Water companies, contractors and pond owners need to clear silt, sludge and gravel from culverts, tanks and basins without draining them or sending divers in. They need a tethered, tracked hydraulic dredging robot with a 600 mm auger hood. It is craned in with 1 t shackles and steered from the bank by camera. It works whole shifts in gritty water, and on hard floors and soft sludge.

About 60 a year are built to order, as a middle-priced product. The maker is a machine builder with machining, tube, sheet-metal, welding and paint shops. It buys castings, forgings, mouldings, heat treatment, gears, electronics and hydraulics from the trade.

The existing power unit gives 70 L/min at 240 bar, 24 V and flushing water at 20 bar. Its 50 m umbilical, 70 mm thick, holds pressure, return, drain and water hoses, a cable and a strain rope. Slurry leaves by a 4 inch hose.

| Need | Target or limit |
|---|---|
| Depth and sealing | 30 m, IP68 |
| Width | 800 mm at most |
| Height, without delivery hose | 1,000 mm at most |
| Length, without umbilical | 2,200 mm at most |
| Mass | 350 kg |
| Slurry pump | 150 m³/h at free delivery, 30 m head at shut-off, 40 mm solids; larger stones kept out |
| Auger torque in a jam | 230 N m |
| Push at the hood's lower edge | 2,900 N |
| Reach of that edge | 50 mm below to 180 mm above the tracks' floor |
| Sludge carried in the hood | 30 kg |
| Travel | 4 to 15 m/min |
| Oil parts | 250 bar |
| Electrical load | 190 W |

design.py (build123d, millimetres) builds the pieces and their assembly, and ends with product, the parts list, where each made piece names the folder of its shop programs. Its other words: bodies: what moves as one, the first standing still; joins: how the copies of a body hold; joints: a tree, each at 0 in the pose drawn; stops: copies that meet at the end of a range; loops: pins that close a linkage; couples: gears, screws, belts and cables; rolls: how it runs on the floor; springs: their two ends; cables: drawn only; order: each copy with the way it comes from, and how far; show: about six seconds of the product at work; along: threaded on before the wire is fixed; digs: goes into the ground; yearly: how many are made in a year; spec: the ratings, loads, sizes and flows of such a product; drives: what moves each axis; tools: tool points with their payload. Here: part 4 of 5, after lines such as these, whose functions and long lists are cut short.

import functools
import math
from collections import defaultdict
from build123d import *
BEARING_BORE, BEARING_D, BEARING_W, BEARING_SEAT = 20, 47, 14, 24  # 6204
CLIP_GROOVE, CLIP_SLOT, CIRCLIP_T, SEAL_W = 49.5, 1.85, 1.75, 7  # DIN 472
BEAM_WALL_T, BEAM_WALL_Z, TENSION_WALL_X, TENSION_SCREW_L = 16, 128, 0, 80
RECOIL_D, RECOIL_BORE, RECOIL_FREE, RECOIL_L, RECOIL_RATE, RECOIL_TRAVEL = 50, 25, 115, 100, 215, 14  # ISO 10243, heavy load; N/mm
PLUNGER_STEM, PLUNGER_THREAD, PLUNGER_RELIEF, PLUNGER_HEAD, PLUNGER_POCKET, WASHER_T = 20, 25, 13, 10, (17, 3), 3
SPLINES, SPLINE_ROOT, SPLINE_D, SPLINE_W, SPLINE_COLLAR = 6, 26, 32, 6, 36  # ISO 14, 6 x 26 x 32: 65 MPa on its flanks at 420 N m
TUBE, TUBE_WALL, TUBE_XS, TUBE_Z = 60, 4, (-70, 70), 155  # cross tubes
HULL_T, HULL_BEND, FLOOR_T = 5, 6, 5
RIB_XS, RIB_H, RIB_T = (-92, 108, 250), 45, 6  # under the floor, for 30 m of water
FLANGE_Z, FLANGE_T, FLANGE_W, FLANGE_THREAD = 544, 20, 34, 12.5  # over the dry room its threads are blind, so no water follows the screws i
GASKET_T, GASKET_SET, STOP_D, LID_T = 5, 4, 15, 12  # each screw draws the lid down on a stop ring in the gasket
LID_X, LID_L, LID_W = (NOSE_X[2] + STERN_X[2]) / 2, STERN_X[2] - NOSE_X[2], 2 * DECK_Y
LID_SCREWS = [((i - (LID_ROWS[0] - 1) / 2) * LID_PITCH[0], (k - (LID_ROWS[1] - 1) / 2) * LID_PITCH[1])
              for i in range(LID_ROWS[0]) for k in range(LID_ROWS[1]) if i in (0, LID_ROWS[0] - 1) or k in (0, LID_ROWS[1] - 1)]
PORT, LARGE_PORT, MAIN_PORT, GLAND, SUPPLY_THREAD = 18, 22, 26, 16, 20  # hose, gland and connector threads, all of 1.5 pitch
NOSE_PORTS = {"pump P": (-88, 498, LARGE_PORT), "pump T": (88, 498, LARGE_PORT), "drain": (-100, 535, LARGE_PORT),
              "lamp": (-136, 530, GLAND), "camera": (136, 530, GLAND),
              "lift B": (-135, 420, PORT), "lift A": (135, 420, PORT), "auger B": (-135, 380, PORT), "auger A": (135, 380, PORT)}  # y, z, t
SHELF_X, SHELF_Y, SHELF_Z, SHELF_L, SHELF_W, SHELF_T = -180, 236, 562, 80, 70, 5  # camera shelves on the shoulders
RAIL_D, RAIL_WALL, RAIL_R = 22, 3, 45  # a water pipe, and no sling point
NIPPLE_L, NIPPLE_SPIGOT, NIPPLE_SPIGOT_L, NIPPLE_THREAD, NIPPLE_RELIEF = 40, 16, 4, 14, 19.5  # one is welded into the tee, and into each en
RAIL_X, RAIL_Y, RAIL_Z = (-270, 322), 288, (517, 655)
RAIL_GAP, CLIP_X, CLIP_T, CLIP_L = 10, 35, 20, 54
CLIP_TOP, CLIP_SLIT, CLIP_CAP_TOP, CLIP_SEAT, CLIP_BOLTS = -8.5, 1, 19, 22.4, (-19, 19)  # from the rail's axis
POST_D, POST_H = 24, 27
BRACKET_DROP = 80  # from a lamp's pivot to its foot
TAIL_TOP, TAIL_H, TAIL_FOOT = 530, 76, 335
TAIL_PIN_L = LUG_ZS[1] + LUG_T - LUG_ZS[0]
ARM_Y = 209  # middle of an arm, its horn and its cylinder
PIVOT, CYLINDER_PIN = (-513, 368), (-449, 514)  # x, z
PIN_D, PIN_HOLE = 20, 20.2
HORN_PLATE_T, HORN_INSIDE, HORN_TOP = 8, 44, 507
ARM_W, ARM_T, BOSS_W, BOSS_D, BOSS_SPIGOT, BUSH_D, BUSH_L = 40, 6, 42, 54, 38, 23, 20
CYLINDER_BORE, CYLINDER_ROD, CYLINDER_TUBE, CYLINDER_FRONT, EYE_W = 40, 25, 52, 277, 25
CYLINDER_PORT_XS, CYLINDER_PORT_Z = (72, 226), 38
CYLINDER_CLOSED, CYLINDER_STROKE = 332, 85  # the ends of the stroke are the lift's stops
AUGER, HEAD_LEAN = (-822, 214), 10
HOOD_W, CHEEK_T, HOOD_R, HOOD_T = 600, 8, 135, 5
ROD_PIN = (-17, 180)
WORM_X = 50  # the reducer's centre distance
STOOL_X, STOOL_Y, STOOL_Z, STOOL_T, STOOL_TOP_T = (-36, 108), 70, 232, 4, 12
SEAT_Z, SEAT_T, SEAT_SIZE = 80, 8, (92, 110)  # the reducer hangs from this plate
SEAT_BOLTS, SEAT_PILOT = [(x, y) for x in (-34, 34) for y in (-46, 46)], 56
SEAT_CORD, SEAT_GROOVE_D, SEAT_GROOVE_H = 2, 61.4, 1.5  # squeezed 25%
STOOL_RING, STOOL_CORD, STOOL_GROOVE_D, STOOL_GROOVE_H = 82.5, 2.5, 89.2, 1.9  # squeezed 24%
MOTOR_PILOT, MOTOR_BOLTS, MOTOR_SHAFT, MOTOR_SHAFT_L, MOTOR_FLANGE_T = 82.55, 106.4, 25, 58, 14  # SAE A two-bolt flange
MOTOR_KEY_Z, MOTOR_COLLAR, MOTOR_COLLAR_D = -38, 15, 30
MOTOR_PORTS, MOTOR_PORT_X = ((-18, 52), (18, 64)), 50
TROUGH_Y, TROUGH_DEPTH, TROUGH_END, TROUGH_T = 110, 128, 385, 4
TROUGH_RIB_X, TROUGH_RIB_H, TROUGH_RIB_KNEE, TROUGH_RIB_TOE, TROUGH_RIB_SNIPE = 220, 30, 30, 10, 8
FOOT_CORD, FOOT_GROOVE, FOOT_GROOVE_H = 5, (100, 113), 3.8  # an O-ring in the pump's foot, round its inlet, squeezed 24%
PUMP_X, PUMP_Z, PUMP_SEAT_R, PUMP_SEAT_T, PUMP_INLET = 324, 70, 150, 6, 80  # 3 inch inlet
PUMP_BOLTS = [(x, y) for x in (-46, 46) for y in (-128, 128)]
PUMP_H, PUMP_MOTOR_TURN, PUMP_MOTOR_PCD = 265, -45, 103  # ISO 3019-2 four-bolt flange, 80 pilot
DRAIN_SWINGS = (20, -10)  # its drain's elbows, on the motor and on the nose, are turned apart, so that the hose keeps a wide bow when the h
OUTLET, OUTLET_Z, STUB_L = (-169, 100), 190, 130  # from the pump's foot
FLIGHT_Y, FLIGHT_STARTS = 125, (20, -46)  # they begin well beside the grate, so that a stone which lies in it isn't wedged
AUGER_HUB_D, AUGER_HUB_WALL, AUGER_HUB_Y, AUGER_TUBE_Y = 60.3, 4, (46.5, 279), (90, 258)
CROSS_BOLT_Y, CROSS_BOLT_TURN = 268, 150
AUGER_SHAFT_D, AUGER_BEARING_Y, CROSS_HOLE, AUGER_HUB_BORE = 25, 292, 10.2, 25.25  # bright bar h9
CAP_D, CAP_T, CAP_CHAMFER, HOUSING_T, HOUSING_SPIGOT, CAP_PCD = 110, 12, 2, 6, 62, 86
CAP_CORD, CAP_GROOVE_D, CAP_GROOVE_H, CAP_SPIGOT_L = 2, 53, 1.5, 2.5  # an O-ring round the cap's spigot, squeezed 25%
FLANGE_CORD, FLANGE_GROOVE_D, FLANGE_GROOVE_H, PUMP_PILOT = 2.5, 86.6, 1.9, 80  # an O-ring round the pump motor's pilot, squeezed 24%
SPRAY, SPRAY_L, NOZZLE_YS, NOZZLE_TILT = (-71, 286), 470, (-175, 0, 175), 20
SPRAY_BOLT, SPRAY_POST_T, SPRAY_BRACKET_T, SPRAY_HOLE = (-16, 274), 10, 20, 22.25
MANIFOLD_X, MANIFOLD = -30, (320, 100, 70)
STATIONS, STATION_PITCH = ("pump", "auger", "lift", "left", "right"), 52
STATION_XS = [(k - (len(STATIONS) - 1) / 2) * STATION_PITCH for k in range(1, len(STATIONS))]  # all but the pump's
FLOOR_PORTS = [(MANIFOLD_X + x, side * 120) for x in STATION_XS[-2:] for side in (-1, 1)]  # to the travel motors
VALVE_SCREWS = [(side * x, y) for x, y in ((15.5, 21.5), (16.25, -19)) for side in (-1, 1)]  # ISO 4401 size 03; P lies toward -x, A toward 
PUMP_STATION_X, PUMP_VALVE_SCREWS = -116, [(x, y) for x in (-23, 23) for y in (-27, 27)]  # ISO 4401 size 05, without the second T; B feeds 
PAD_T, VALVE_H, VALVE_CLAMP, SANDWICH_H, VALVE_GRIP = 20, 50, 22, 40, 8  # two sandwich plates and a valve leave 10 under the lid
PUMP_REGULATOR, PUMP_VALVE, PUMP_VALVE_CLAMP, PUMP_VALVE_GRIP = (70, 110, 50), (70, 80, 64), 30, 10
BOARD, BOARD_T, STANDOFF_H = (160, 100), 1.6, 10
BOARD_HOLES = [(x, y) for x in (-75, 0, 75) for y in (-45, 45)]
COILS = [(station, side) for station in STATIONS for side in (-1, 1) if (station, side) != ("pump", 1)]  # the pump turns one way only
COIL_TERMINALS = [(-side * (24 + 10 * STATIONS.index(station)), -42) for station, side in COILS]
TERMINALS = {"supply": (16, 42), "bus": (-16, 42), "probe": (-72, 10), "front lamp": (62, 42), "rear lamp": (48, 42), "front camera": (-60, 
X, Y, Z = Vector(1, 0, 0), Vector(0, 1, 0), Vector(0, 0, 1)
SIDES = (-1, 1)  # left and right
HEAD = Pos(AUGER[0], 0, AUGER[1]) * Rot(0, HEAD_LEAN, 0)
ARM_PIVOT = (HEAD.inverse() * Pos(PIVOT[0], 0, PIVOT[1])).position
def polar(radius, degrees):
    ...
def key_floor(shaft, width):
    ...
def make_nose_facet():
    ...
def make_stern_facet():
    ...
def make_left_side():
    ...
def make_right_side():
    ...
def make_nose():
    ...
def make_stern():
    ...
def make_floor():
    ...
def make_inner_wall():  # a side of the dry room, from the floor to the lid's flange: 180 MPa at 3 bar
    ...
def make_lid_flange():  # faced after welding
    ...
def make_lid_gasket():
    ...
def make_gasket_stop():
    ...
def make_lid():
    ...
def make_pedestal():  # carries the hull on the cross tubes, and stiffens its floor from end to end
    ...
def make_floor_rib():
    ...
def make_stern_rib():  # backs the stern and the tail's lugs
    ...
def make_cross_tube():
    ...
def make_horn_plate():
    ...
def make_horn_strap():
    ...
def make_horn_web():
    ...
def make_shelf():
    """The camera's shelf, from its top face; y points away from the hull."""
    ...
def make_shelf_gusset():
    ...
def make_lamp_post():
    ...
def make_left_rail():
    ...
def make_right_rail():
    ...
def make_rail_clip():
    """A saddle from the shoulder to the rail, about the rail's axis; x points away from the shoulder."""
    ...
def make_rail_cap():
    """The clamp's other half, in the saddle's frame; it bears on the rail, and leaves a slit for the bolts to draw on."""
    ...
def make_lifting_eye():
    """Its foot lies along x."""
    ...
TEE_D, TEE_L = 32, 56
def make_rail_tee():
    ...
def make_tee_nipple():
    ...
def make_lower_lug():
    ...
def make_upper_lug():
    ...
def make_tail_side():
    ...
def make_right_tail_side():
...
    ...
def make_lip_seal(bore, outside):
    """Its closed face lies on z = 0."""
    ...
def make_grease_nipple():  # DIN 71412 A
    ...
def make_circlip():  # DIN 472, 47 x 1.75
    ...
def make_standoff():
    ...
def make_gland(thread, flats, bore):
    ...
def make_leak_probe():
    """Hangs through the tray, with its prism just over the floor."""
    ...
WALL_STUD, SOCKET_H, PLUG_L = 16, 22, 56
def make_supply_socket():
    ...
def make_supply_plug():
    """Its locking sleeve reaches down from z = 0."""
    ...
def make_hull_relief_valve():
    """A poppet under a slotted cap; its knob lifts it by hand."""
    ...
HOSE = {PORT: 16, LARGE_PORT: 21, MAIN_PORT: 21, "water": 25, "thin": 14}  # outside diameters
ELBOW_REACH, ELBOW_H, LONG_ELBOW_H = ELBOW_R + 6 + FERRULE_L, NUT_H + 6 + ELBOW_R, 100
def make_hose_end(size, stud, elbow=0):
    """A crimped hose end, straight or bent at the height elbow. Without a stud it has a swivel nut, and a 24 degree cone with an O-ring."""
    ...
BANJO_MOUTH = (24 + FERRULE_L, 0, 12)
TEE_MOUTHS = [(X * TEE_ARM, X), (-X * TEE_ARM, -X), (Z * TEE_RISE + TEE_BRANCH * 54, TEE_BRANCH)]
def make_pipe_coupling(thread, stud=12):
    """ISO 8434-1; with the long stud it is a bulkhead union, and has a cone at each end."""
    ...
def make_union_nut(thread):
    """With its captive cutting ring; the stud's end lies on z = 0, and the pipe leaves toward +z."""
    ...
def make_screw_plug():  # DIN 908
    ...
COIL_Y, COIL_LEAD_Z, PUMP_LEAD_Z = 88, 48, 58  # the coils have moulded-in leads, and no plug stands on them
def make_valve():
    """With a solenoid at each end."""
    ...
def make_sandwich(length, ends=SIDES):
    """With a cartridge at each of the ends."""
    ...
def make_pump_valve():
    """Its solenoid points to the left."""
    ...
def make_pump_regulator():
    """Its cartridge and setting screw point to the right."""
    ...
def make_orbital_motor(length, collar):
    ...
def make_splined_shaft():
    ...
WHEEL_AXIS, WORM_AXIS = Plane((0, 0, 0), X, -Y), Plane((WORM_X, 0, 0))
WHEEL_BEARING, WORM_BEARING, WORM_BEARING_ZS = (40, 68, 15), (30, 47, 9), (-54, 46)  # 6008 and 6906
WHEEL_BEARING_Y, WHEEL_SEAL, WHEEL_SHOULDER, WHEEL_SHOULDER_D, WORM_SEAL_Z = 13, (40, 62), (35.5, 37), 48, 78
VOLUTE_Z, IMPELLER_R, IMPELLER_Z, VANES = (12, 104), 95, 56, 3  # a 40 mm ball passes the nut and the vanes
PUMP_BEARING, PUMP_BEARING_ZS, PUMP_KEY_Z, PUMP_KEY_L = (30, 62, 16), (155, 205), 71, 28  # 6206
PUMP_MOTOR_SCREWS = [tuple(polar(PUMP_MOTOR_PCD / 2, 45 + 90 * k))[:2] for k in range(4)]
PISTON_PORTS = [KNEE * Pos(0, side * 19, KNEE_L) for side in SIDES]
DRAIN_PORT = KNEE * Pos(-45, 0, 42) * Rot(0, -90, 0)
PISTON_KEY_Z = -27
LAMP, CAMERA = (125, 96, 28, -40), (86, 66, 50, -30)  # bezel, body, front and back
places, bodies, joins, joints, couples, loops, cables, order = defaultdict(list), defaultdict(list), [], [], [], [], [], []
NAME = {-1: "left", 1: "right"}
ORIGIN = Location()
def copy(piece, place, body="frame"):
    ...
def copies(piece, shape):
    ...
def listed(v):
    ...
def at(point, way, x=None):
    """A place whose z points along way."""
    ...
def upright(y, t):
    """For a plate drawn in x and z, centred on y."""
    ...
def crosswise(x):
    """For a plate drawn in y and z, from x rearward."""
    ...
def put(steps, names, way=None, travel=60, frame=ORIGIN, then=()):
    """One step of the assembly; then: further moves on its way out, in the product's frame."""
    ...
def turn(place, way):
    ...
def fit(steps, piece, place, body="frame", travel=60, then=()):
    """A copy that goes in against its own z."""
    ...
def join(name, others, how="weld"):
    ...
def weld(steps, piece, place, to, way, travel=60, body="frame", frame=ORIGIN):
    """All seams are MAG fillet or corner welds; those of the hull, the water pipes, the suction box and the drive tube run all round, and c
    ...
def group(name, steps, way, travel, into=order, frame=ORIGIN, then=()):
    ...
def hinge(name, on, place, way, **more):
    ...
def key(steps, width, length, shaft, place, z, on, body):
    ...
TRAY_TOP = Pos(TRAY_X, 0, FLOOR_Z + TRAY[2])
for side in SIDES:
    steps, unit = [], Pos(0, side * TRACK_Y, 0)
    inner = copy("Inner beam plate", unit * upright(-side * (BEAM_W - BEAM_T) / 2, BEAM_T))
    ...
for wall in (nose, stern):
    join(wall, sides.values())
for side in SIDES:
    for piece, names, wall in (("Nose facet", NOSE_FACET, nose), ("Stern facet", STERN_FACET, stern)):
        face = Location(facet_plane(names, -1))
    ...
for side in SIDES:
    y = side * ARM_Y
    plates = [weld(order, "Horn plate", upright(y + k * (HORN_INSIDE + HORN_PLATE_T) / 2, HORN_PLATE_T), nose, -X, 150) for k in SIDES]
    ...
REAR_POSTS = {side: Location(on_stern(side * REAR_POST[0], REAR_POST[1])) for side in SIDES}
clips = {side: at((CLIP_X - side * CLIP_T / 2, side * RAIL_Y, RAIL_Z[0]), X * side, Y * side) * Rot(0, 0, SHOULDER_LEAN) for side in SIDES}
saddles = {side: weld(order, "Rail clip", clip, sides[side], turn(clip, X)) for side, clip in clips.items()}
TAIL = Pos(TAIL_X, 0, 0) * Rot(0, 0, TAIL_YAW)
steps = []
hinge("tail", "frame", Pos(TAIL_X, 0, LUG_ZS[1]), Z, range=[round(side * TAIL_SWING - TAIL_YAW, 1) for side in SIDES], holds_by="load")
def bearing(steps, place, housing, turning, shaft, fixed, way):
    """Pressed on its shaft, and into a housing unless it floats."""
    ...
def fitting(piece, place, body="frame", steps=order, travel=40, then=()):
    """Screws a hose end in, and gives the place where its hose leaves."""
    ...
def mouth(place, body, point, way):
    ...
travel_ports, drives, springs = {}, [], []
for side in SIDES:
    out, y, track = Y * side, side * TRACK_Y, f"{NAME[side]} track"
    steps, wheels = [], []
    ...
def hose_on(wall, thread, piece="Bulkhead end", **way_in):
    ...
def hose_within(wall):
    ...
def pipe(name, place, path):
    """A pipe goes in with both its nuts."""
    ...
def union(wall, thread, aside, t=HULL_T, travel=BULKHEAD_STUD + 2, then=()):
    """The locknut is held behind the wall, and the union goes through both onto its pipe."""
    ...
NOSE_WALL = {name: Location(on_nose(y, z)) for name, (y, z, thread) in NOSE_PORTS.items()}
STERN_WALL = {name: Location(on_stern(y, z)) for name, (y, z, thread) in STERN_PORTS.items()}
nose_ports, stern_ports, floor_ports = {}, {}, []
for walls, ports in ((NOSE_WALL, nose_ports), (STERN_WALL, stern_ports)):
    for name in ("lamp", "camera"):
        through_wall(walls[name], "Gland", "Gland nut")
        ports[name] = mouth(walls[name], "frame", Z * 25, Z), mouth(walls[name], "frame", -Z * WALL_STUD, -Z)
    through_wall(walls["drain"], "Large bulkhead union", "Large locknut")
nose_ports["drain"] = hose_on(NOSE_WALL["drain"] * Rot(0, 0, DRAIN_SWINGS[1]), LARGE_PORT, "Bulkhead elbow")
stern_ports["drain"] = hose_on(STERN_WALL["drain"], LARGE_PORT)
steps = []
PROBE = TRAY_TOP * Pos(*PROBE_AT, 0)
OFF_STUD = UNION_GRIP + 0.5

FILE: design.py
for side, name, port in zip(SIDES, ("Pressure pipe", "Return pipe"), "PT"):
    pipe(name, ORIGIN, [X * OFF_STUD, Y * side * 30 + Z * 1.5, Y * side * 15 - X * 10, -X * 44, Z * 72, -X * 60, Z * 300])
    union(STERN_WALL[port], MAIN_PORT, [Y * side * 40, -X * 70])
    stern_ports[port] = hose_on(STERN_WALL[port], MAIN_PORT)
for station, ports, back in (("pump", ("pump P", "pump T"), 120), ("auger", ("auger B", "auger A"), 170), ("lift", ("lift B", "lift A"), 100)):
    for side, port in zip(SIDES, ports):
        thread, behind = NOSE_PORTS[port][2], (NOSE_WALL[port] * Pos(0, 0, -HULL_T)).position
        pipe(f"{NAME[side].title()} {station} pipe", ORIGIN, [Y * side * OFF_STUD, *[(X + Z) * 25] * (station == "lift"), X * back, Z * 300])
        union(NOSE_WALL[port], thread, [Y * -0.8 * behind.Y, Vector(-220 - behind.X, 0, 470 - behind.Z), X * 60])
        nose_ports[port] = hose_on(NOSE_WALL[port], thread)
for x, y in FLOOR_PORTS:
    wall = Location(on_floor(x, y))
    pipe("Track pipe", Pos(x, 0, 0) * Rot(0, 0, 180 * (y > 0)) * Pos(-FLOOR_PORTS[0][0], 0, 0), [Y * math.copysign(OFF_STUD, y), Z * 300])
    union(wall, PORT, [X * 35], FLOOR_T, 72, [X * 450])
    end = "Bulkhead elbow" if x < TUBE_XS[1] else "Bulkhead end"  # the elbows lead their hoses over the cross tube
    floor_ports.append(hose_on(wall * Rot(0, 0, math.copysign(45, y)), PORT, end, travel=40, then=[X * 450]))
drain_ends = [hose_within(NOSE_WALL["drain"])]
TRAVEL_STACK = ("Travel reducing valve", "Compensator", "Travel valve")
VALVES = {"auger": ("Auger flow regulator", "Auger relief valve", "Auger valve"),
          "lift": ("Lift reducing valve", "Lift lock", "Lift valve"), "left": TRAVEL_STACK, "right": TRAVEL_STACK}  # from the manifold up; one function to a plate
seat = BLOCK * Pos(PUMP_STATION_X, 0, MANIFOLD[2])
fit(order, "Pump flow regulator", seat, travel=160)
seat = seat * Pos(0, 0, PUMP_REGULATOR[2])
fit(order, "Pump valve", seat, travel=160)
length = PUMP_REGULATOR[2] + PUMP_VALVE_CLAMP + PUMP_VALVE_GRIP
for u, v in PUMP_VALVE_SCREWS:
    fit(order, f"Screw M6x{length}", seat * Pos(u, v, PUMP_VALVE_CLAMP), travel=length + PUMP_VALVE[2] - PUMP_VALVE_CLAMP)
coils = [mouth(seat, "frame", (0, -COIL_Y - 14, PUMP_LEAD_Z), -Y)]
for name, x in zip(STATIONS[1:], STATION_XS):
    for k, piece in enumerate(VALVES[name]):
        seat = BLOCK * Pos(x, 0, MANIFOLD[2] + k * SANDWICH_H)
        fit(order, piece, seat, travel=160)
    length = k * SANDWICH_H + VALVE_CLAMP + VALVE_GRIP
    for u, v in VALVE_SCREWS:
        fit(order, f"Screw M5x{length}", seat * Pos(u, v, VALVE_CLAMP), travel=length + VALVE_H - VALVE_CLAMP)
    coils += [mouth(seat, "frame", (0, side * (COIL_Y + 14), COIL_LEAD_Z), Y * side) for station, side in COILS if station == name]
CIRCUIT = TRAY_TOP * Pos(0, 0, STANDOFF_H) * Rot(0, 0, -90)
for x, y in BOARD_HOLES:
    fit(order, "Standoff", CIRCUIT * Pos(x, y, -STANDOFF_H), travel=230)
fit(order, "Driver board", CIRCUIT, travel=230)
for x, y in BOARD_HOLES:
    fit(order, "Screw M3x6", CIRCUIT * Pos(x, y, BOARD_T), travel=230)
drain_ends.append(hose_within(STERN_WALL["drain"]))
fit(order, "Lid gasket", Pos(LID_X, 0, FLANGE_Z + FLANGE_T), travel=40)
for x, y in LID_SCREWS:
    fit(order, "Gasket stop", Pos(LID_X + x, y, FLANGE_Z + FLANGE_T), travel=20)
LID = Pos(LID_X, 0, FLANGE_Z + FLANGE_T + GASKET_SET)
fit(order, "Lid", LID, travel=40)
for x, y in LID_SCREWS:
    fit(order, "Lid screw", LID * Pos(x, y, LID_T), travel=30)

# ---------------------------------------------------------------- water rail: a weldment of its own, clamped on over the shut lid
steps = []
tee = copy("Rail tee", at((RAIL_X[1], TEE_L / 2, RAIL_Z[1]), -Y, X))
put(steps, tee)
TEE_OUTLET = at((RAIL_X[1] + TEE_D / 2 - 4, 0, RAIL_Z[1]), X)
weld(steps, "Tee nipple", TEE_OUTLET, tee, X)
rails = {side: weld(steps, f"{NAME[side].title()} rail", ORIGIN, tee, Y * side) for side in SIDES}
for side in SIDES:
    weld(steps, "Tee nipple", at((RAIL_X[0] + NIPPLE_L, side * RAIL_Y, RAIL_Z[0]), -X), rails[side], -X)
group("water rail", steps, Z, 200)
for side, clip in clips.items():
    cap = copy("Rail cap", clip)
    put(order, cap, X, 30, clip)
    join(rails[side], [saddles[side], cap], "clamp")
    for y in CLIP_BOLTS:
        fit(order, "Clip bolt", clip * at((CLIP_CAP_TOP, y, CLIP_T / 2), X, Z), travel=45)

# ---------------------------------------------------------------- head: one weldment, then its drives
def on_cheek(side, y):
    """A place on the auger's axis that faces out, turned to the cheek's bolts."""
    return at(Y * side * y, Y * side, X) * Rot(0, 0, -90 if side < 0 else -2 * HEAD_LEAN)


head = []
on_head = functools.partial(weld, body="lift", frame=HEAD)
shell = copy("Hood shell", HEAD * Rot(90, 0, 0), "lift")
put(head, shell)
scraper = on_head(head, "Scraper", Pos(SCRAPER_HEEL.X, 0, SCRAPER_HEEL.Y) * Rot(0, -HOOD_HEADING, 0), shell, -X)
for side in SIDES:
    cheek = on_head(head, "Cheek", upright(side * (HOOD_W - CHEEK_T) / 2, CHEEK_T), [shell, scraper], Y * side)
    on_head(head, "Bearing pad", on_cheek(side, HOOD_W / 2), cheek, Y * side)
LEVEL = Rot(0, -HEAD_LEAN, 0)
trough = on_head(head, "Trough", LEVEL, shell, X)
on_head(head, "Trough rib", LEVEL * Pos(0, 0, TROUGH_T - TROUGH_DEPTH) * crosswise(TROUGH_RIB_X - RIB_T / 2), trough, turn(LEVEL, Z), 160)
end = on_head(head, "Trough end", LEVEL * crosswise(TROUGH_END - TROUGH_T), trough, turn(LEVEL, X))
on_head(head, "Pump seat", Pos(PUMP_X, 0, PUMP_Z - PUMP_SEAT_T), [trough, end, shell], Z)
wall = on_head(head, "Stool wall", ORIGIN, shell, Z)
back = on_head(head, "Stool back", crosswise(STOOL_X[1] - STOOL_T), [wall, shell], X)
steps = []
top = copy("Stool top", HEAD * Pos(WORM_X, 0, STOOL_Z - STOOL_TOP_T), "lift")
put(steps, top)
tube = on_head(steps, "Drive tube", Pos(WORM_X, 0, SEAT_Z + SEAT_T), top, -Z)
on_head(steps, "Reducer seat", Pos(WORM_X, 0, SEAT_Z), tube, -Z)
group("stool top", steps, Z, 160, head, HEAD)
join(top, [wall, back])
for side in SIDES:
    on_head(head, "Spray post", upright(side * (STOOL_Y + SPRAY_POST_T / 2), SPRAY_POST_T), wall, Y * side)
bosses = {}
for side in SIDES:
    steps, y = [], side * ARM_Y
    first = copy("Arm plate", HEAD * upright(y - (ARM_W - ARM_T) / 2, ARM_T), "lift")
    put(steps, first)
    bosses[side] = on_head(steps, "Pivot boss", at(ARM_PIVOT + Y * (y - BOSS_W / 2), Y), first, Y)
    straps = [on_head(steps, piece, upright(y, 0), first, Y) for piece in ("Upper strap", "Lower strap")]
    second = on_head(steps, "Arm plate", upright(y + (ARM_W - ARM_T) / 2, ARM_T), [bosses[side], *straps], Y)
    group(f"{NAME[side]} arm", steps, (X + Z * 1.5).normalized(), 100, head, HEAD)
    join(shell, [first, second])
for side in SIDES:
    for way in (Y, -Y):
        bush = fit(head, "Pivot bush", HEAD * at(ARM_PIVOT + Y * side * ARM_Y + way * (BOSS_W / 2 - BUSH_L - 0.5), way), "lift", 30)
        join(bush, bosses[side], "press")

WHEEL, WORM = HEAD * Location(WHEEL_AXIS) * Rot(0, 0, CROSS_BOLT_TURN), HEAD * Location(WORM_AXIS)
gearing = [copy("Reducer case", HEAD, "lift"), copy("Reducer wheel", WHEEL, "auger"), copy("Reducer worm", WORM, "auger motor")]
for face in (WHEEL, WHEEL * Rot(180, 0, 0)):
    gearing += [copy("Reducer wheel bearing", face * Pos(0, 0, WHEEL_BEARING_Y), "lift"), copy("Reducer wheel seal", face * Pos(0, 0, WHEEL_SHOULDER[0]) * Rot(180, 0, 0), "lift"),
                copy("Reducer water seal", face * Pos(0, 0, WHEEL_SHOULDER[1]), "lift")]
    join(gearing[-1], gearing[0], "press")
gearing += [copy("Reducer worm bearing", WORM * Pos(0, 0, z), "lift") for z in WORM_BEARING_ZS]
gearing.append(copy("Reducer worm seal", WORM * Pos(0, 0, WORM_SEAL_Z + SEAL_W) * Rot(180, 0, 0), "lift"))
fit(head, "Seat O-ring", WORM * at(Z * (SEAT_Z + SEAT_GROOVE_H / 2), -Z), "lift", 8, [turn(HEAD, -X * 280)])
head.append({"put": gearing, "path": [listed(turn(HEAD, -Z * 8)), listed(turn(HEAD, -X * 280))]})
for x, y in SEAT_BOLTS:
    fit(head, "Screw M8x20", WORM * Pos(x, y, SEAT_Z + SEAT_T), "lift", 170)
for side, start in zip(SIDES, FLIGHT_STARTS):
    steps, axis = [], HEAD * at((0, 0, 0), Y * side, X)
    bolted = axis * Rot(0, 0, -side * CROSS_BOLT_TURN)
    hub = copy("Auger hub", bolted * Pos(0, 0, AUGER_TUBE_Y[0]), "auger")
    put(steps, hub)
    weld(steps, "Inner hub boss", Pos(0, 0, AUGER_HUB_Y[0]), hub, -Z, 20, "auger", bolted)
    weld(steps, "Outer hub boss", Pos(0, 0, AUGER_HUB_Y[1]) * Rot(180, 0, 0), hub, Z, 20, "auger", bolted)
    weld(steps, f"{NAME[side].title()} flight", axis * Rot(0, 0, -side * start) * Pos(0, 0, FLIGHT_Y), hub, turn(axis, Z), 220, "auger")
    group(f"{NAME[side]} auger", steps, Y * side, 8, head, HEAD, [turn(HEAD, -X * 260)])
steps, SHAFT = [], WHEEL * Pos(0, 0, -AUGER_SHAFT_L / 2)
auger_shaft = copy("Auger shaft", SHAFT, "auger")
put(steps, auger_shaft)
key(steps, 8, AUGER_KEY, AUGER_SHAFT_D, SHAFT, AUGER_SHAFT_L / 2, auger_shaft, "auger")
for end in (WHEEL, WHEEL * Rot(180, 0, 0)):
    join(fit(steps, "Seal sleeve", end * Pos(0, 0, AUGER_SHAFT_L / 2 - JOURNAL_L), "auger", 30), auger_shaft, "press")
group("auger shaft", steps, -Y, 640, head)

for side in SIDES:
    fit(head, "Bolt M10x75", WHEEL * at((BOSS_RIM / 2, 0, side * CROSS_BOLT_Y), X, Z), "auger", 85)
    fit(head, "Nut M10", WHEEL * at((-BOSS_RIM / 2, 0, side * CROSS_BOLT_Y), -X, Z), "auger", 20, [turn(WHEEL, Y * 60), turn(WHEEL, X * 250)])
    face = HEAD * on_cheek(side, HOUSING_Y)
    steps = []
    housing = copy("Bearing housing", face, "lift")
    put(steps, housing)
    seal = copy("Auger seal", face * Pos(0, 0, SEAL_SEAT) * Rot(180, 0, 0), "lift")
    put(steps, seal, -Z, 20, face)
    join(seal, housing, "press")
    group(f"{NAME[side]} auger bearing", steps, Y * side, 50, head)
    seat = face * Pos(0, 0, AUGER_BEARING_Y - HOUSING_Y)
    bearing(head, seat, None, "lift", auger_shaft, "auger", Z)
    join(fit(head, "Shaft circlip", seat * Pos(0, 0, BEARING_W), "auger", 20), auger_shaft, "snap")
    fit(head, "Cap O-ring", face * Pos(0, 0, HOUSING_L - CAP_GROOVE_H / 2), "lift", 20)
    fit(head, "Bearing cap", face * Pos(0, 0, HOUSING_L - CAP_SPIGOT_L), "lift")
    for x, y in CAP_BOLTS:
        fit(head, "Cap bolt", face * Pos(x, y, HOUSING_L + CAP_T), "lift")
    fit(head, "Grease nipple", face * at(CAP_NIPPLE + Z * (HOUSING_L - CAP_SPIGOT_L), CAP_GREASE, Z), "lift", 10)

steps, SHAFT = [], WORM * Pos(0, 0, DRIVE_SHAFT_Z)
shaft = copy("Drive shaft", SHAFT, "auger motor")
put(steps, shaft)
for d, width, length, z in DRIVE_KEYS:
    key(steps, width, length, d, SHAFT, z, shaft, "auger motor")
fit(steps, "Coupling hub", WORM * Pos(0, 0, SPIDER_Z), "auger motor")
fit(steps, "Coupling spider", WORM * Pos(0, 0, SPIDER_Z), "auger motor", 20)
group("drive shaft", steps, Z, 200, head, HEAD)
fit(head, "Stool O-ring", WORM * Pos(0, 0, STOOL_Z - STOOL_GROOVE_H / 2), "lift", 20)
steps, AUGER_MOTOR = [], WORM * Pos(0, 0, STOOL_Z)
case, shaft = copy("Auger motor", AUGER_MOTOR, "lift"), copy("Auger motor shaft", AUGER_MOTOR, "auger motor")
put(steps, [case, shaft])
key(steps, 8, 32, MOTOR_SHAFT, AUGER_MOTOR, MOTOR_KEY_Z, shaft, "auger motor")
fit(steps, "Motor coupling hub", WORM * Pos(0, 0, SPIDER_Z + JAW_GAP) * Rot(180, 0, 0), "auger motor")
group("auger motor", steps, Z, 80, head, HEAD)
for x, y in MOTOR_PLATE_BOLTS:
    fit(head, "Bolt M12x30", AUGER_MOTOR * Pos(x, y, MOTOR_FLANGE_T), "lift", 30.5, [Y * y * 2])
hinge("auger", "lift", HEAD, -Y)
hinge("auger motor", "lift", WORM, turn(HEAD, Z))
couples.append({"follows": "auger motor", "drive": "auger", "ratio": 7.5, "between": [gearing[2], gearing[1]], "unit": True})
drives.append({"joint": "auger", "by": [case, shaft], "rated": 150, "peak": 230, "speed": 300, "brake": False})  # the relief valve sets the peak

PUMP = HEAD * Pos(PUMP_X, 0, PUMP_Z)
PUMP_MOTOR, ROTOR = PUMP * Pos(0, 0, PUMP_H) * Rot(0, 0, PUMP_MOTOR_TURN), PUMP * Rot(0, 0, PUMP_MOTOR_TURN)
pump = [copy("Pump casing", PUMP, "lift"), copy("Pump housing", PUMP, "lift"), copy("Pump seal seat", PUMP * Pos(0, 0, 130), "lift"),
        *[copy("Pump bearing", PUMP * Pos(0, 0, z), "lift") for z in PUMP_BEARING_ZS],
        *[copy(piece, ROTOR, "impeller") for piece in ("Pump shaft", "Impeller", "Pump face seal")],
        copy("Impeller key", ROTOR * Pos(key_floor(24, 8), 0, PUMP_KEY_Z) * Rot(0, 90, 0), "impeller"), copy("Impeller nut", ROTOR * at(Z * IMPELLER_Z, -Z), "impeller")]
fit(head, "Foot O-ring", PUMP * Pos(0, 0, FOOT_GROOVE_H / 2), "lift", 20)
put(head, pump, Z, 100, HEAD)
for x, y in PUMP_BOLTS:
    fit(head, "Screw M10x20", PUMP * at((x, y, -PUMP_SEAT_T), -Z), "lift", 40)
fit(head, "Discharge stub", PUMP * Pos(*OUTLET, OUTLET_Z - STUB_SCREWED), "lift")
fit(head, "Flange O-ring", PUMP * Pos(0, 0, PUMP_H - FLANGE_GROOVE_H / 2), "lift", 20)
steps = []
case, shaft = copy("Pump motor", PUMP_MOTOR, "lift"), copy("Pump motor shaft", PUMP_MOTOR, "impeller")
put(steps, [case, shaft])
key(steps, 6, 25, 20, PUMP_MOTOR, PISTON_KEY_Z, shaft, "impeller")
group("pump motor", steps, Z, 70, head, HEAD)
for x, y in PUMP_MOTOR_SCREWS:
    fit(head, "Screw M8x30", PUMP_MOTOR * Pos(x, y, 15), "lift", 35)
hinge("impeller", "lift", PUMP, turn(HEAD, Z))
drives.append({"joint": "impeller", "by": [case, shaft], "rated": 52, "peak": 62, "speed": 15000, "brake": False})

steps, BAR = [], HEAD * at((SPRAY[0], 0, SPRAY[1]), Y, Vector(0, 0, -1).rotate(Axis.Y, NOZZLE_TILT))
bar = copy("Spray bar", BAR, "lift")
put(steps, bar)
for side in SIDES:
    on_head(steps, "Spray bracket", upright(side * (STOOL_Y + SPRAY_POST_T + SPRAY_BRACKET_T / 2), SPRAY_BRACKET_T), bar, Y * side, 170)
for side in SIDES:
    weld(steps, "Tee nipple", at(Z * side * (SPRAY_L / 2 - NIPPLE_L), Z * side), bar, Z * side, 20, "lift", BAR)
sockets = [BAR * at((RAIL_D / 2 - 2.5, 0, y), X) for y in NOZZLE_YS]
for place in sockets:
    weld(steps, "Nozzle socket", place, bar, turn(place, Z), 30, "lift")
for place in sockets:
    fit(steps, "Nozzle", place * Pos(0, 0, NOZZLE_SOCKET_L), "lift", 20)
group("spray bar", steps, Z, 100, head, HEAD)
for side in SIDES:
    fit(head, "Screw M8x30", HEAD * at((SPRAY_BOLT[0], side * (STOOL_Y + SPRAY_POST_T + SPRAY_BRACKET_T), SPRAY_BOLT[1]), Y * side), "lift", 40)
group("head", head, -X, 350)

# ---------------------------------------------------------------- pins and cylinders
HORN_W = HORN_INSIDE + 2 * HORN_PLATE_T
REAR_EYE, ROD_EYE = Vector(CYLINDER_PIN[0], 0, CYLINDER_PIN[1]), (HEAD * Pos(ROD_PIN[0], 0, ROD_PIN[1])).position
EXTENSION = (ROD_EYE - REAR_EYE).length - CYLINDER_CLOSED


def lever_angle(length):
    """The angle at the pivot between the cylinder's two pins, when they are so far apart."""
    a, b = [(eye - Vector(PIVOT[0], 0, PIVOT[1])).length for eye in (REAR_EYE, ROD_EYE)]
    return math.degrees(math.acos((a ** 2 + b ** 2 - length ** 2) / (2 * a * b)))


LIFT_RANGE = [math.trunc(10 * (lever_angle(CYLINDER_CLOSED + EXTENSION) - lever_angle(CYLINDER_CLOSED + out))) / 10 for out in (CYLINDER_STROKE, 0)]
hinge("lift", "frame", Pos(PIVOT[0], 0, PIVOT[1]), Y, range=LIFT_RANGE)


def pin(piece, centre, width, body, head=-Y):
    fit(order, piece, at(centre - head * width / 2, head), body, width + 25)
    fit(order, "Pin nut", at(centre - head * width / 2, -head), body, 25)


banjos = {}
for side in SIDES:
    pin("Pivot pin", Vector(PIVOT[0], side * ARM_Y, PIVOT[1]), HORN_W, "frame", Y * side)
for side in SIDES:
    y, name, along = Y * side * ARM_Y, f"{NAME[side]} cylinder", (ROD_EYE - REAR_EYE).normalized()
    ram = at(REAR_EYE + y, Y.cross(along), along)
    parts = [copy("Cylinder barrel", ram, name), copy("Cylinder rod", ram * Pos(EXTENSION, 0, 0), f"{NAME[side]} rod")]
    put(order, parts, Z, 80, ram)
    for way in (Y, -Y):
        put(order, copy("Eye spacer", at(REAR_EYE + y + way * (EYE_W / 2 + 0.25), way)), Z, 60)
    pin("Cylinder pin", REAR_EYE + y, HORN_W, "frame")
    pin("Rod pin", ROD_EYE + y, ARM_W, "lift", Y)
    hinge(name, "frame", ram, Y)
    joints.append({"name": f"{NAME[side]} rod", "type": "slide", "on": name, "moves": f"{NAME[side]} rod", "at": listed(ROD_EYE + y), "axis": listed(along)})
    loops.append({"between": [f"{NAME[side]} rod", "lift"], "at": listed(ROD_EYE + y), "axis": [0, 1, 0]})
    banjos[side] = []
    for x, swing in zip(CYLINDER_PORT_XS, (-130, 192) if side < 0 else (8, 25)):
        place = ram * Pos(x, 0, CYLINDER_PORT_Z) * Rot(0, 0, swing)
        fit(order, "Banjo", place, name, 30)
        banjos[side].append(mouth(place, name, BANJO_MOUTH, X))
drives.append({"joint": "lift", "by": parts, "rated": 2000, "peak": 2700, "speed": 13, "brake": True})


# ---------------------------------------------------------------- lamps and cameras
def optic(kind, size, foot, look, screws):
    """A lamp or camera in its stirrup; gives the place where its lead leaves."""
    fit(order, f"{kind} stirrup", foot)
    for piece, y in screws:
        fit(order, piece, foot * Pos(0, y, 3), travel=30)
    pivot = at((foot * Pos(0, 0, BRACKET_DROP)).position, look, Z)
    put(order, [copy(f"{kind} {part}", pivot) for part in ("housing", "face", "lenses")], look, 70)
    for side in SIDES:
        ear = pivot * at(Y * side * (size[1] / 2 + 7), Y * side)
        fit(order, "Washer M6", ear, travel=15)
        fit(order, "Bolt M6x12", ear * Pos(0, 0, 1.6), travel=15)
    return mouth(pivot, "frame", Z * (size[3] - 12), -Z)


POST_TOP, POST_SCREW = Pos(0, 0, POST_H), [("Screw M8x16", 0)]
leads = {"front lamp": optic("Lamp", LAMP, FRONT_POST * POST_TOP, -X, POST_SCREW),
         "rear lamp": optic("Lamp", LAMP, REAR_POSTS[-1] * POST_TOP, X, POST_SCREW),
         "front camera": optic("Camera", CAMERA, Pos(SHELF_X - 20, SHELF_Y, SHELF_Z), -X, [("Screw M5x8", y) for y in (-20, 20)]),
         "rear camera": optic("Camera", CAMERA, REAR_POSTS[1] * POST_TOP, X, POST_SCREW)}

# ---------------------------------------------------------------- hose ends on the head and the rails
auger_ports = [fitting(piece, AUGER_MOTOR * at((MOTOR_PORT_X, y, z), X, -Y), "lift") for piece, (y, z) in zip(("Hose elbow", "Hose end"), MOTOR_PORTS)]
piston_ports = [fitting(piece, PUMP_MOTOR * port * Rot(0, 0, swing), "lift") for piece, port, swing in zip(("Large hose elbow", "Long hose elbow"), PISTON_PORTS[::-1], (232, 150))]
drain_port = fitting("Large hose elbow", PUMP_MOTOR * DRAIN_PORT * Rot(0, 0, DRAIN_SWINGS[0]), "lift")
rail_ends = {side: fitting("Water hose end", at((RAIL_X[0], side * RAIL_Y, RAIL_Z[0]), -X)) for side in SIDES}
bar_ends = {side: fitting("Water hose elbow", HEAD * at((SPRAY[0], side * SPRAY_L / 2, SPRAY[1]), Y * side, (Z + X * 0.25).normalized()), "lift") for side in SIDES}
water_inlet = fitting("Water hose end", TEE_OUTLET * Pos(0, 0, NIPPLE_L))
tees = []
for place in (at((-594, -46, 408), Z, -Y), at((-600, 12, 536), Z, polar(1, -30))):  # rod side and piston side; each hangs on three hoses, and only follows the head
    put(order, copy("Hose tee", place, "lift"), X, 25, place, [Z * 300])
    tees.append([mouth(place, "lift", *end) for end in TEE_MOUTHS])

# ================================================================ hoses, pipes and leads
RUBBER, WIRE = "#3a3632 rubber", "black rubber"


def cable(d, finish, *runs):
    cables.append({"d": d, "finish": finish, "through": [point for run in runs for point in run]})


def entering(end):
    return [end[0], end[1], listed(-Vector(end[2]))]


def hung(start, via, end):
    """A free curve between two mouths; each half of it goes with the body at its end."""
    points = [Vector(p) for p in (start[1], *via, end[1])]
    ways = [((b - a) * (c - b).length ** 2 + (c - b) * (b - a).length ** 2).normalized() for a, b, c in zip(points, points[1:], points[2:])]
    return [start, *[[(start if 2 * k + 1 < len(via) else end)[0], list(p), listed(way)] for k, (p, way) in enumerate(zip(via, ways))], entering(end)]


def laid(d, start, first, via, last, end):
    """Straight runs and bends in the hull; first and last are the runs in line with the two mouths."""
    ahead = lambda at_end, run: [Vector(at_end[1]) + Vector(at_end[2]) * run] if run else []
    points, run = [Vector(start[1]), *ahead(start, first), *map(Vector, via), *ahead(end, last), Vector(end[1])], [start]
    for a, b, c in zip(points, points[1:], points[2:]):
        into, out = (b - a).normalized(), (c - b).normalized()
        radius, half = 3.25 * d, math.radians(into.get_angle(out)) / 2
        crown = b + (out - into).normalized() * radius * (1 / math.cos(half) - 1)
        bend = ((b - into * radius * math.tan(half), into), (crown, (into + out).normalized()), (b + out * radius * math.tan(half), out))
        run += [["frame", listed(point), listed(way)] for point, way in bend]
    return [*run, entering(end)]


def socket(point):
    return mouth(CIRCUIT, "frame", (*point, BOARD_T + 9), Z)


# flushing water, from the umbilical round the rails to the spray bar
for side in SIDES:
    cable(HOSE["water"], RUBBER, hung(rail_ends[side], [(x, side * y, z) for x, y, z in ((-381, 285, 528), (-518, 202, 616), (-629, 246, 691), (-794, 273, 616))], bar_ends[side]))

# Oil. The power unit holds 24 MPa and gives 70 L/min, 28 kW, through 50 m of DN19, back through DN25; short DN12 ends lead into the stern.
#   Each station has a regulator, compensator or throttle of its own, so the others don't change its flow: 46 + 10 + 2 x 5.7 + 2.5 = 69.9 L/min at most, 60 while dredging at 6 m/min.
#   Pump: 46 L/min, 2,500 r/min, even when it draws air; 13.6 kW at 19.5 MPa, for 100 m3/h of sludge at 20 m. When off, both lines are open to the return, and the impeller runs down freely.
#   Auger: 10 L/min, 50 r/min, either way; a jam opens the relief valve at 10.5 MPa, 230 N m. At rest both lines are open to the return.
#   Tracks: 13 MPa at most; a proportional valve meters 1 to 5.7 L/min to each, 3 to 17 m/min, and its closed centre holds the track.
#   Lift: 16 MPa at most; a proportional valve behind a throttle meters up to 2.5 L/min, 13 degrees/s. Counterbalance valves hold the head, and yield at 18 MPa. The robot tips before a quarter of that force is reached.
#   The pump motor's case drains through DN12 all the way ashore. Its 1 L/min need 1.5 bar at 20 C, and 30 m of oil add 2.6: 4.1 bar on a 10 bar shaft seal.
#   The orbital motors have no drain line, and so have shaft seals for the full line pressure.
#   A leak in the hull trips the probe, and leaves by the hull's relief valve at 0.3 bar.
# The hoses are compact ones that bend to three diameters. Those to the head are 7% or more longer than their way at either end of the lift; the tees yield on them.
cable(HOSE[LARGE_PORT], RUBBER, hung(piston_ports[0], [(-493, -94, 743), (-522, -154, 694), (-483, -158, 608), (-473, -153, 599)], nose_ports["pump P"]))
cable(HOSE[LARGE_PORT], RUBBER, hung(piston_ports[1], [(-348, 56, 791), (-344, 96, 783), (-365, 150, 714), (-387, 144, 663), (-389, 110, 606)], nose_ports["pump T"]))
cable(HOSE[LARGE_PORT], RUBBER, hung(drain_port, [(-379, -25, 808), (-360, -49, 819), (-254, -75, 794), (-228, -70, 750)], nose_ports["drain"]))
cable(HOSE[PORT], RUBBER, hung(auger_ports[0], [(-590, -155, 447), (-504, -145, 342), (-421, -155, 293)], nose_ports["auger B"]))
cable(HOSE[PORT], RUBBER, hung(auger_ports[1], [(-539, 32, 463), (-490, 145, 347), (-473, 154, 329)], nose_ports["auger A"]))
cable(HOSE[PORT], RUBBER, hung(tees[0][2], [(-487, -168, 374), (-477, -168, 363)], nose_ports["lift B"]))
cable(HOSE[PORT], RUBBER, hung(tees[1][2], [(-510, 116, 548), (-516, 153, 469), (-460, 163, 349)], nose_ports["lift A"]))
cable(HOSE["thin"], RUBBER, hung(banjos[-1][0], [(-463, -121, 556), (-461, -73, 548), (-491, -42, 539)], tees[1][0]))
cable(HOSE["thin"], RUBBER, hung(tees[1][1], [(-720, 113, 537), (-694, 182, 528)], banjos[1][0]))
cable(HOSE["thin"], RUBBER, hung(banjos[-1][1], [(-564, -182, 521), (-498, -173, 481), (-518, -189, 412), (-555, -179, 399)], tees[0][0]))
cable(HOSE["thin"], RUBBER, hung(tees[0][1], [(-567, 101, 396), (-588, 160, 378), (-688, 175, 351), (-765, 159, 380), (-774, 161, 435)], banjos[1][1]))

# oil to the tracks
cable(HOSE[PORT], RUBBER, hung(floor_ports[0], [(109, -5, 215), (112, -20, 142), (122, -58, 117)], travel_ports[-1][0]))
cable(HOSE[PORT], RUBBER, hung(floor_ports[1], [(127, -13, 222), (129, -21, 217)], travel_ports[-1][1]))
cable(HOSE[PORT], RUBBER, hung(floor_ports[2], [(129, -44, 150), (130, -28, 141), (143, 68, 138)], travel_ports[1][1]))
cable(HOSE[PORT], RUBBER, hung(floor_ports[3], [(184, 128, 166)], travel_ports[1][0]))

# the pump motor's drain crosses the hull under the coils
cable(HOSE[LARGE_PORT], RUBBER, hung(drain_ends[0], [(-130, -100, 448), (60, -100, 448), (170, -45, 470)], drain_ends[1]))

# the umbilical: a sleeve round the pressure, return, drain and water hoses, the supply cable and a strain rope; only its last metre is drawn
SLEEVE_TOP = TAIL * at((178, 0, TAIL_TOP + 25), (-0.55, 0, 0.83), Y)
in_sleeve = lambda y, x: mouth(SLEEVE_TOP, "tail", (y, x, -10), Z)
cable(70, "#24221f rubber", [mouth(SLEEVE_TOP, "tail", (0, 0, 0), -Z), *[mouth(TAIL, "tail", point, Vector(way).normalized()) for point, way in (
    ((300, 0, 385), (0.65, 0, -0.75)), ((460, 20, 230), (0.72, 0, -0.7)), ((670, -20, 70), (0.85, -0.3, -0.42)), ((860, -170, 36), (0.65, -0.75, 0)))]])
ROPE_D, ROPE_Z = 8, 435  # its spliced eye lies round the tail pin, and takes the drag off the hoses and the cable
eye = [mouth(TAIL, "tail", polar((PIN_D + ROPE_D) / 2, a) + Z * ROPE_Z, polar(1, a + 90)) for a in (80, 130, 180, 230, 280)]
cable(ROPE_D, "#24221f rubber", [mouth(TAIL, "tail", (x, 0, ROPE_Z), -X) for x in (255, 75)], eye, [mouth(TAIL, "tail", (75, 0, ROPE_Z), X)])
# The hoses from the stern to the sleeve are cut long enough to bend no tighter than three diameters at either stop of the tail
cable(HOSE[MAIN_PORT], RUBBER, hung(stern_ports["P"], [(496, -95, 578), (520, -91, 617), (538, -87, 636), (595, -73, 653), (644, -62, 624), (653, -61, 611)], in_sleeve(-20, -10)))
cable(HOSE[MAIN_PORT], RUBBER, hung(stern_ports["T"], [(548, 87, 609), (602, 56, 627)], in_sleeve(20, -10)))
cable(HOSE[LARGE_PORT], RUBBER, hung(stern_ports["drain"], [(555, 11, 609), (586, 0, 609)], in_sleeve(2, 16)))
cable(HOSE["water"], RUBBER, hung(water_inlet, [(503, 8, 678), (532, 9, 694), (566, 6, 705), (626, -11, 694), (658, -25, 662)], in_sleeve(0, -22)))

# Electrics. One rail, 24 V DC from the power unit, which gives 15 A, through the supply cable (2 x 2.5 mm2 and four pairs), its plug at the stern and a 10 A fuse on the board.
#   The robot draws 8 A at most. One pair senses the volts at the board's plug, so that the supply ashore makes up the 5 V that 50 m of cable lose.
#   A step-down module makes 5 V, 1 A for the controller, the RS-485 transceiver and the leak probe. It stands 42 V, more than the surge diode lets through.
#   Pump valve, one coil; auger, lift, left and right valve, two each: 24 V 1.25 A, a lead from each to its own low-side driver with a flyback diode.
#   The coils of the lift and the tracks are pulsed; a shunt for each lets the controller hold the current, and so the speed, as they warm.
#   Front and rear lamp, 0.4 A each: one low-side driver. Front and rear camera, 0.2 A each: always on, video passed to the bus socket.
#   Each lamp and camera has a resettable fuse of its own, 0.75 and 0.5 A, so that a crushed lead stops nothing else.
#   Leak probe: an input of the controller. No brakes or encoders: closed valves hold the tracks, the lift lock the head.
#   The stop buttons on the power unit and its handset cut the 24 V and the oil pump, so that all valves spring to their rest.
cable(12, WIRE, hung(in_sleeve(-22, 12), [(587, -45, 596), (549, -37, 598)], mouth(STERN_WALL["supply"], "frame", Z * (SOCKET_H + PLUG_L), Z)))
for d, aside, name in ((7, 4, "supply"), (5, -4, "bus")):  # the socket's two leads
    cable(d, WIRE, laid(d, mouth(STERN_WALL["supply"], "frame", (0, aside, -WALL_STUD), -Z), 44, [], 50, socket(TERMINALS[name])))
for (station, side), coil, terminal in zip(COILS, coils, COIL_TERMINALS):
    plug, lane, level = socket(terminal), 148 - 6 * STATIONS.index(station), 456 - 6 * STATIONS.index(station)
    cable(5, WIRE, laid(5, coil, lane - abs(coil[1][1]), [(150, side * lane, level), (plug[1][0], side * lane, level)], level - plug[1][2], plug))
cable(3, WIRE, laid(3, mouth(PROBE, "frame", Z * 5, Z), 12, [(215, 86, 382), (250, 86, 402)], 17, socket(TERMINALS["probe"])))
for side, kind, front, rear in (
        (-1, "lamp", [(-288, -162, 621), (-289, -144, 612)], [(356, -132, 594), (396, -66, 600), (470, -62, 520), (462, -110, 490)]),
        (1, "camera", [(-111, 149, 664), (-177, 105, 669), (-215, 101, 663), (-257, 105, 647)], [(362, 132, 594), (398, 66, 600), (470, 62, 520), (462, 110, 490)])):
    cable(7, WIRE, hung(leads[f"front {kind}"], front, nose_ports[kind][0]), laid(7, nose_ports[kind][1], 25, [(-205, side * 150, 515), (-150, side * 150, 550), (230, side * 150, 550), (290, side * 125, 430)], 36, socket(TERMINALS[f"front {kind}"])))
    cable(7, WIRE, hung(leads[f"rear {kind}"], rear, stern_ports[kind][0]), laid(7, stern_ports[kind][1], 30, [], 66, socket(TERMINALS[f"rear {kind}"])))

if __name__ == "__main__":
    assembly = Compound(children=[
        *copies("Floor", make_floor()),  # Floor
        *copies("Manifold pad", make_manifold_pad()),  # Manifold pad
        *copies("Stern rib", make_stern_rib()),  # Stern rib
        *copies("Board tray", make_board_tray()),  # Board tray
        *copies("Pedestal", make_pedestal()),  # Pedestal
        *copies("Floor rib", make_floor_rib()),  # Floor rib
        *copies("Cross tube", make_cross_tube()),  # Cross tube
        *copies("Inner beam plate", make_inner_beam_plate()),  # Inner beam plate
        *copies("Beam top", make_beam_top()),  # Beam top
        *copies("Beam wall", make_beam_wall()),  # Beam wall
        *copies("Beam end", make_beam_end()),  # Beam end
        *copies("Outer beam plate", make_outer_beam_plate()),  # Outer beam plate
        *copies("Fork guide", make_fork_guide()),  # Fork guide
        *copies("Motor plate", make_motor_plate()),  # Motor plate
        *copies("Motor gusset", make_motor_gusset()),  # Motor gusset
        *copies("Guard spacer", make_guard_spacer()),  # Guard spacer
        *copies("Inner wall", make_inner_wall()),  # Inner wall
        *copies("Left side", make_left_side()),  # Left side
        *copies("Right side", make_right_side()),  # Right side
        *copies("Nose", make_nose()),  # Nose
        *copies("Stern", make_stern()),  # Stern
        *copies("Nose facet", make_nose_facet()),  # Nose facet
        *copies("Stern facet", make_stern_facet()),  # Stern facet
        *copies("Lid flange", make_lid_flange()),  # Lid flange
        *copies("Horn plate", make_horn_plate()),  # Horn plate
        *copies("Horn web", make_horn_web()),  # Horn web
        *copies("Horn strap", make_horn_strap()),  # Horn strap
        *copies("Lamp post", make_lamp_post()),  # Lamp post
        *copies("Shelf", make_shelf()),  # Shelf
        *copies("Shelf gusset", make_shelf_gusset()),  # Shelf gusset
        *copies("Lower lug", make_lower_lug()),  # Lower lug
        *copies("Upper lug", make_upper_lug()),  # Upper lug
        *copies("Lifting eye", make_lifting_eye()),  # Lifting eye
        *copies("Rail tee", make_rail_tee()),  # Rail tee
        *copies("Tee nipple", make_tee_nipple()),  # Tee nipple
        *copies("Left rail", make_left_rail()),  # Left rail
        *copies("Right rail", make_right_rail()),  # Right rail
        *copies("Rail clip", make_rail_clip()),  # Rail clip
        *copies("Rail cap", make_rail_cap()),  # Rail cap
        *copies("Clip bolt", make_hex_bolt(6, 40)),  # Clip bolt

        *copies("Tail side", make_tail_side()),  # Tail side
        *copies("Right tail side", make_right_tail_side()),  # Right tail side
        *copies("Tail knuckle", make_tail_knuckle()),  # Tail knuckle
        *copies("Tail pin", make_shoulder_screw(TAIL_PIN_L)),  # Tail pin
        *copies("Pin nut", make_nut(16, 24, 14.8, 4.8)),  # Pin nut
        *copies("Tail cover", make_tail_cover()),  # Tail cover
        *copies("Cover bolt", make_hex_bolt(6, 10)),  # Cover bolt
        *copies("Washer M6", make_ring(6.4, 12, 1.6)),  # Washer M6
        *copies("Bolt M6x12", make_hex_bolt(6, 12)),  # Bolt M6x12
        *copies("Tension screw", make_hex_bolt(16, TENSION_SCREW_L)),  # Tension screw
        *copies("Tension nut", make_nut(16, 24, 14.8)),  # Tension nut
        *copies("Roller", make_roller()),  # Roller
        *copies("Roller axle", make_roller_axle()),  # Roller axle
        *copies("Bearing outer ring", make_ring(28.7, BEARING_D, BEARING_W)),  # Bearing outer ring
        *copies("Bearing inner ring", make_ring(BEARING_BORE, 28.6, BEARING_W)),  # Bearing inner ring
        *copies("Circlip", make_circlip()),  # Circlip
        *copies("Wheel seal", make_lip_seal(BEARING_BORE, BEARING_D)),  # Wheel seal
        *copies("Bolt M10x20", make_hex_bolt(10, 20)),  # Bolt M10x20
        *copies("Grease bolt", make_grease_bolt()),  # Grease bolt
        *copies("Grease nipple", make_grease_nipple()),  # Grease nipple
        *copies("Idler", make_idler()),  # Idler
        *copies("Idler axle", make_idler_axle()),  # Idler axle
        *copies("Fork back", make_fork_back()),  # Fork back
        *copies("Fork cheek", make_fork_cheek()),  # Fork cheek
        *copies("Recoil spring", make_ring(RECOIL_BORE, RECOIL_D, RECOIL_L)),  # Recoil spring
        *copies("Recoil plunger", make_recoil_plunger()),  # Recoil plunger
        *copies("Washer M16", make_ring(17, 30, WASHER_T)),  # Washer M16
        *copies("Nut M16", make_nut(16, 24, 14.8, 4.8)),  # Nut M16
        *copies("Travel motor", make_orbital_motor(165, SPLINE_COLLAR)),  # Travel motor
        *copies("Travel motor shaft", make_splined_shaft()),  # Travel motor shaft
        *copies("Key 8x32", make_key(8, 32)),  # Key 8x32
        *copies("Hose end", make_hose_end(PORT, 12)),  # Hose end
        *copies("Screw M12x40", make_cap_screw(12, 40)),  # Screw M12x40
        *copies("Nut M12", make_nut(12, 18, 10.8, 3.6)),  # Nut M12
        *copies("Sprocket hub", make_sprocket_hub()),  # Sprocket hub
        *copies("Sprocket", make_sprocket()),  # Sprocket
        *copies("Screw M10x25", make_cap_screw(10, 25)),  # Screw M10x25
        *copies("End washer", make_end_washer()),  # End washer
        *copies("Screw M8x20", make_cap_screw(8, 20)),  # Screw M8x20
        *copies("Track belt", make_track_belt()),  # Track belt
        *copies("Guard", make_guard()),  # Guard
        *copies("Guard bolt", make_hex_bolt(8, 16)),  # Guard bolt
        *copies("Large bulkhead end", make_hose_end(LARGE_PORT, 0)),  # Large bulkhead end
        *copies("Large locknut", make_nut(LARGE_PORT, 30, LOCKNUT_H)),  # Large locknut
        *copies("Bulkhead elbow", make_hose_end(PORT, 0, ELBOW_H)),  # Bulkhead elbow
        *copies("Large bulkhead elbow", make_hose_end(LARGE_PORT, 0, ELBOW_H)),  # Large bulkhead elbow
        *copies("Locknut", make_nut(PORT, 24, LOCKNUT_H)),  # Locknut
        *copies("Gland", make_gland(GLAND, 19, 9)),  # Gland
        *copies("Gland nut", make_nut(16, 24, 8)),  # Gland nut
        *copies("Bulkhead end", make_hose_end(PORT, 0)),  # Bulkhead end
        *copies("Bulkhead union", make_pipe_coupling(PORT, BULKHEAD_STUD)),  # Bulkhead union
        *copies("Large bulkhead union", make_pipe_coupling(LARGE_PORT, BULKHEAD_STUD)),  # Large bulkhead union
        *copies("Hull relief valve", make_hull_relief_valve()),  # Hull relief valve
        *copies("Supply socket", make_supply_socket()),  # Supply socket
        *copies("Socket nut", make_nut(SUPPLY_THREAD, 30, 10)),  # Socket nut
        *copies("Supply plug", make_supply_plug()),  # Supply plug
        *copies("Manifold", make_manifold()),  # Manifold
        *copies("Pipe coupling", make_pipe_coupling(PORT)),  # Pipe coupling
        *copies("Large pipe coupling", make_pipe_coupling(LARGE_PORT)),  # Large pipe coupling
        *copies("Union nut", make_union_nut(PORT)),  # Union nut
        *copies("Large union nut", make_union_nut(LARGE_PORT)),  # Large union nut
        *copies("Main pipe coupling", make_pipe_coupling(MAIN_PORT)),  # Main pipe coupling
        *copies("Main union nut", make_union_nut(MAIN_PORT)),  # Main union nut
        *copies("Main bulkhead union", make_pipe_coupling(MAIN_PORT, BULKHEAD_STUD)),  # Main bulkhead union
        *copies("Main locknut", make_nut(MAIN_PORT, 36, LOCKNUT_H)),  # Main locknut
        *copies("Main bulkhead end", make_hose_end(MAIN_PORT, 0)),  # Main bulkhead end
        *copies("Pressure pipe", make_pipe("Pressure pipe")),  # Pressure pipe
        *copies("Return pipe", make_pipe("Return pipe")),  # Return pipe
        *copies("Left pump pipe", make_pipe("Left pump pipe")),  # Left pump pipe
        *copies("Right pump pipe", make_pipe("Right pump pipe")),  # Right pump pipe
        *copies("Left auger pipe", make_pipe("Left auger pipe")),  # Left auger pipe
        *copies("Right auger pipe", make_pipe("Right auger pipe")),  # Right auger pipe
        *copies("Left lift pipe", make_pipe("Left lift pipe")),  # Left lift pipe
        *copies("Right lift pipe", make_pipe("Right lift pipe")),  # Right lift pipe
        *copies("Track pipe", make_pipe("Track pipe")),  # Track pipe
        *copies("Screw plug", make_screw_plug()),  # Screw plug
        *copies("Screw M8x80", make_cap_screw(8, 80)),  # Screw M8x80
        *copies("Pump flow regulator", make_pump_regulator()),  # Pump flow regulator
        *copies("Pump valve", make_pump_valve()),  # Pump valve
        *copies("Screw M6x90", make_cap_screw(6, 90)),  # Screw M6x90
        *copies("Auger flow regulator", make_sandwich(120, [1])),  # Auger flow regulator
        *copies("Auger relief valve", make_sandwich(130)),  # Auger relief valve
        *copies("Auger valve", make_valve()),  # Auger valve
        *copies("Screw M5x110", make_cap_screw(5, 110)),  # Screw M5x110
        *copies("Lift reducing valve", make_sandwich(110, [1])),  # Lift reducing valve
        *copies("Lift lock", make_sandwich(104)),  # Lift lock
        *copies("Lift valve", make_valve()),  # Lift valve
        *copies("Travel reducing valve", make_sandwich(110, [1])),  # Travel reducing valve
        *copies("Compensator", make_sandwich(80, [1])),  # Compensator
        *copies("Travel valve", make_valve()),  # Travel valve
        *copies("Leak probe", make_leak_probe()),  # Leak probe
        *copies("Standoff", make_standoff()),  # Standoff
        *copies("Driver board", make_driver_board()),  # Driver board
        *copies("Screw M3x6", make_cap_screw(3, 6)),  # Screw M3x6
        *copies("Lid gasket", make_lid_gasket()),  # Lid gasket
        *copies("Gasket stop", make_gasket_stop()),  # Gasket stop
        *copies("Lid", make_lid()),  # Lid
        *copies("Lid screw", make_lid_screw()),  # Lid screw
        *copies("Hood shell", make_hood_shell()),  # Hood shell
        *copies("Scraper", make_scraper()),  # Scraper
        *copies("Cheek", make_cheek()),  # Cheek
        *copies("Bearing pad", make_bearing_pad()),  # Bearing pad
        *copies("Trough", make_trough()),  # Trough
        *copies("Trough rib", make_trough_rib()),  # Trough rib
        *copies("Trough end", make_trough_end()),  # Trough end
        *copies("Pump seat", make_pump_seat()),  # Pump seat
        *copies("Stool wall", make_stool_wall()),  # Stool wall
        *copies("Stool back", make_stool_back()),  # Stool back
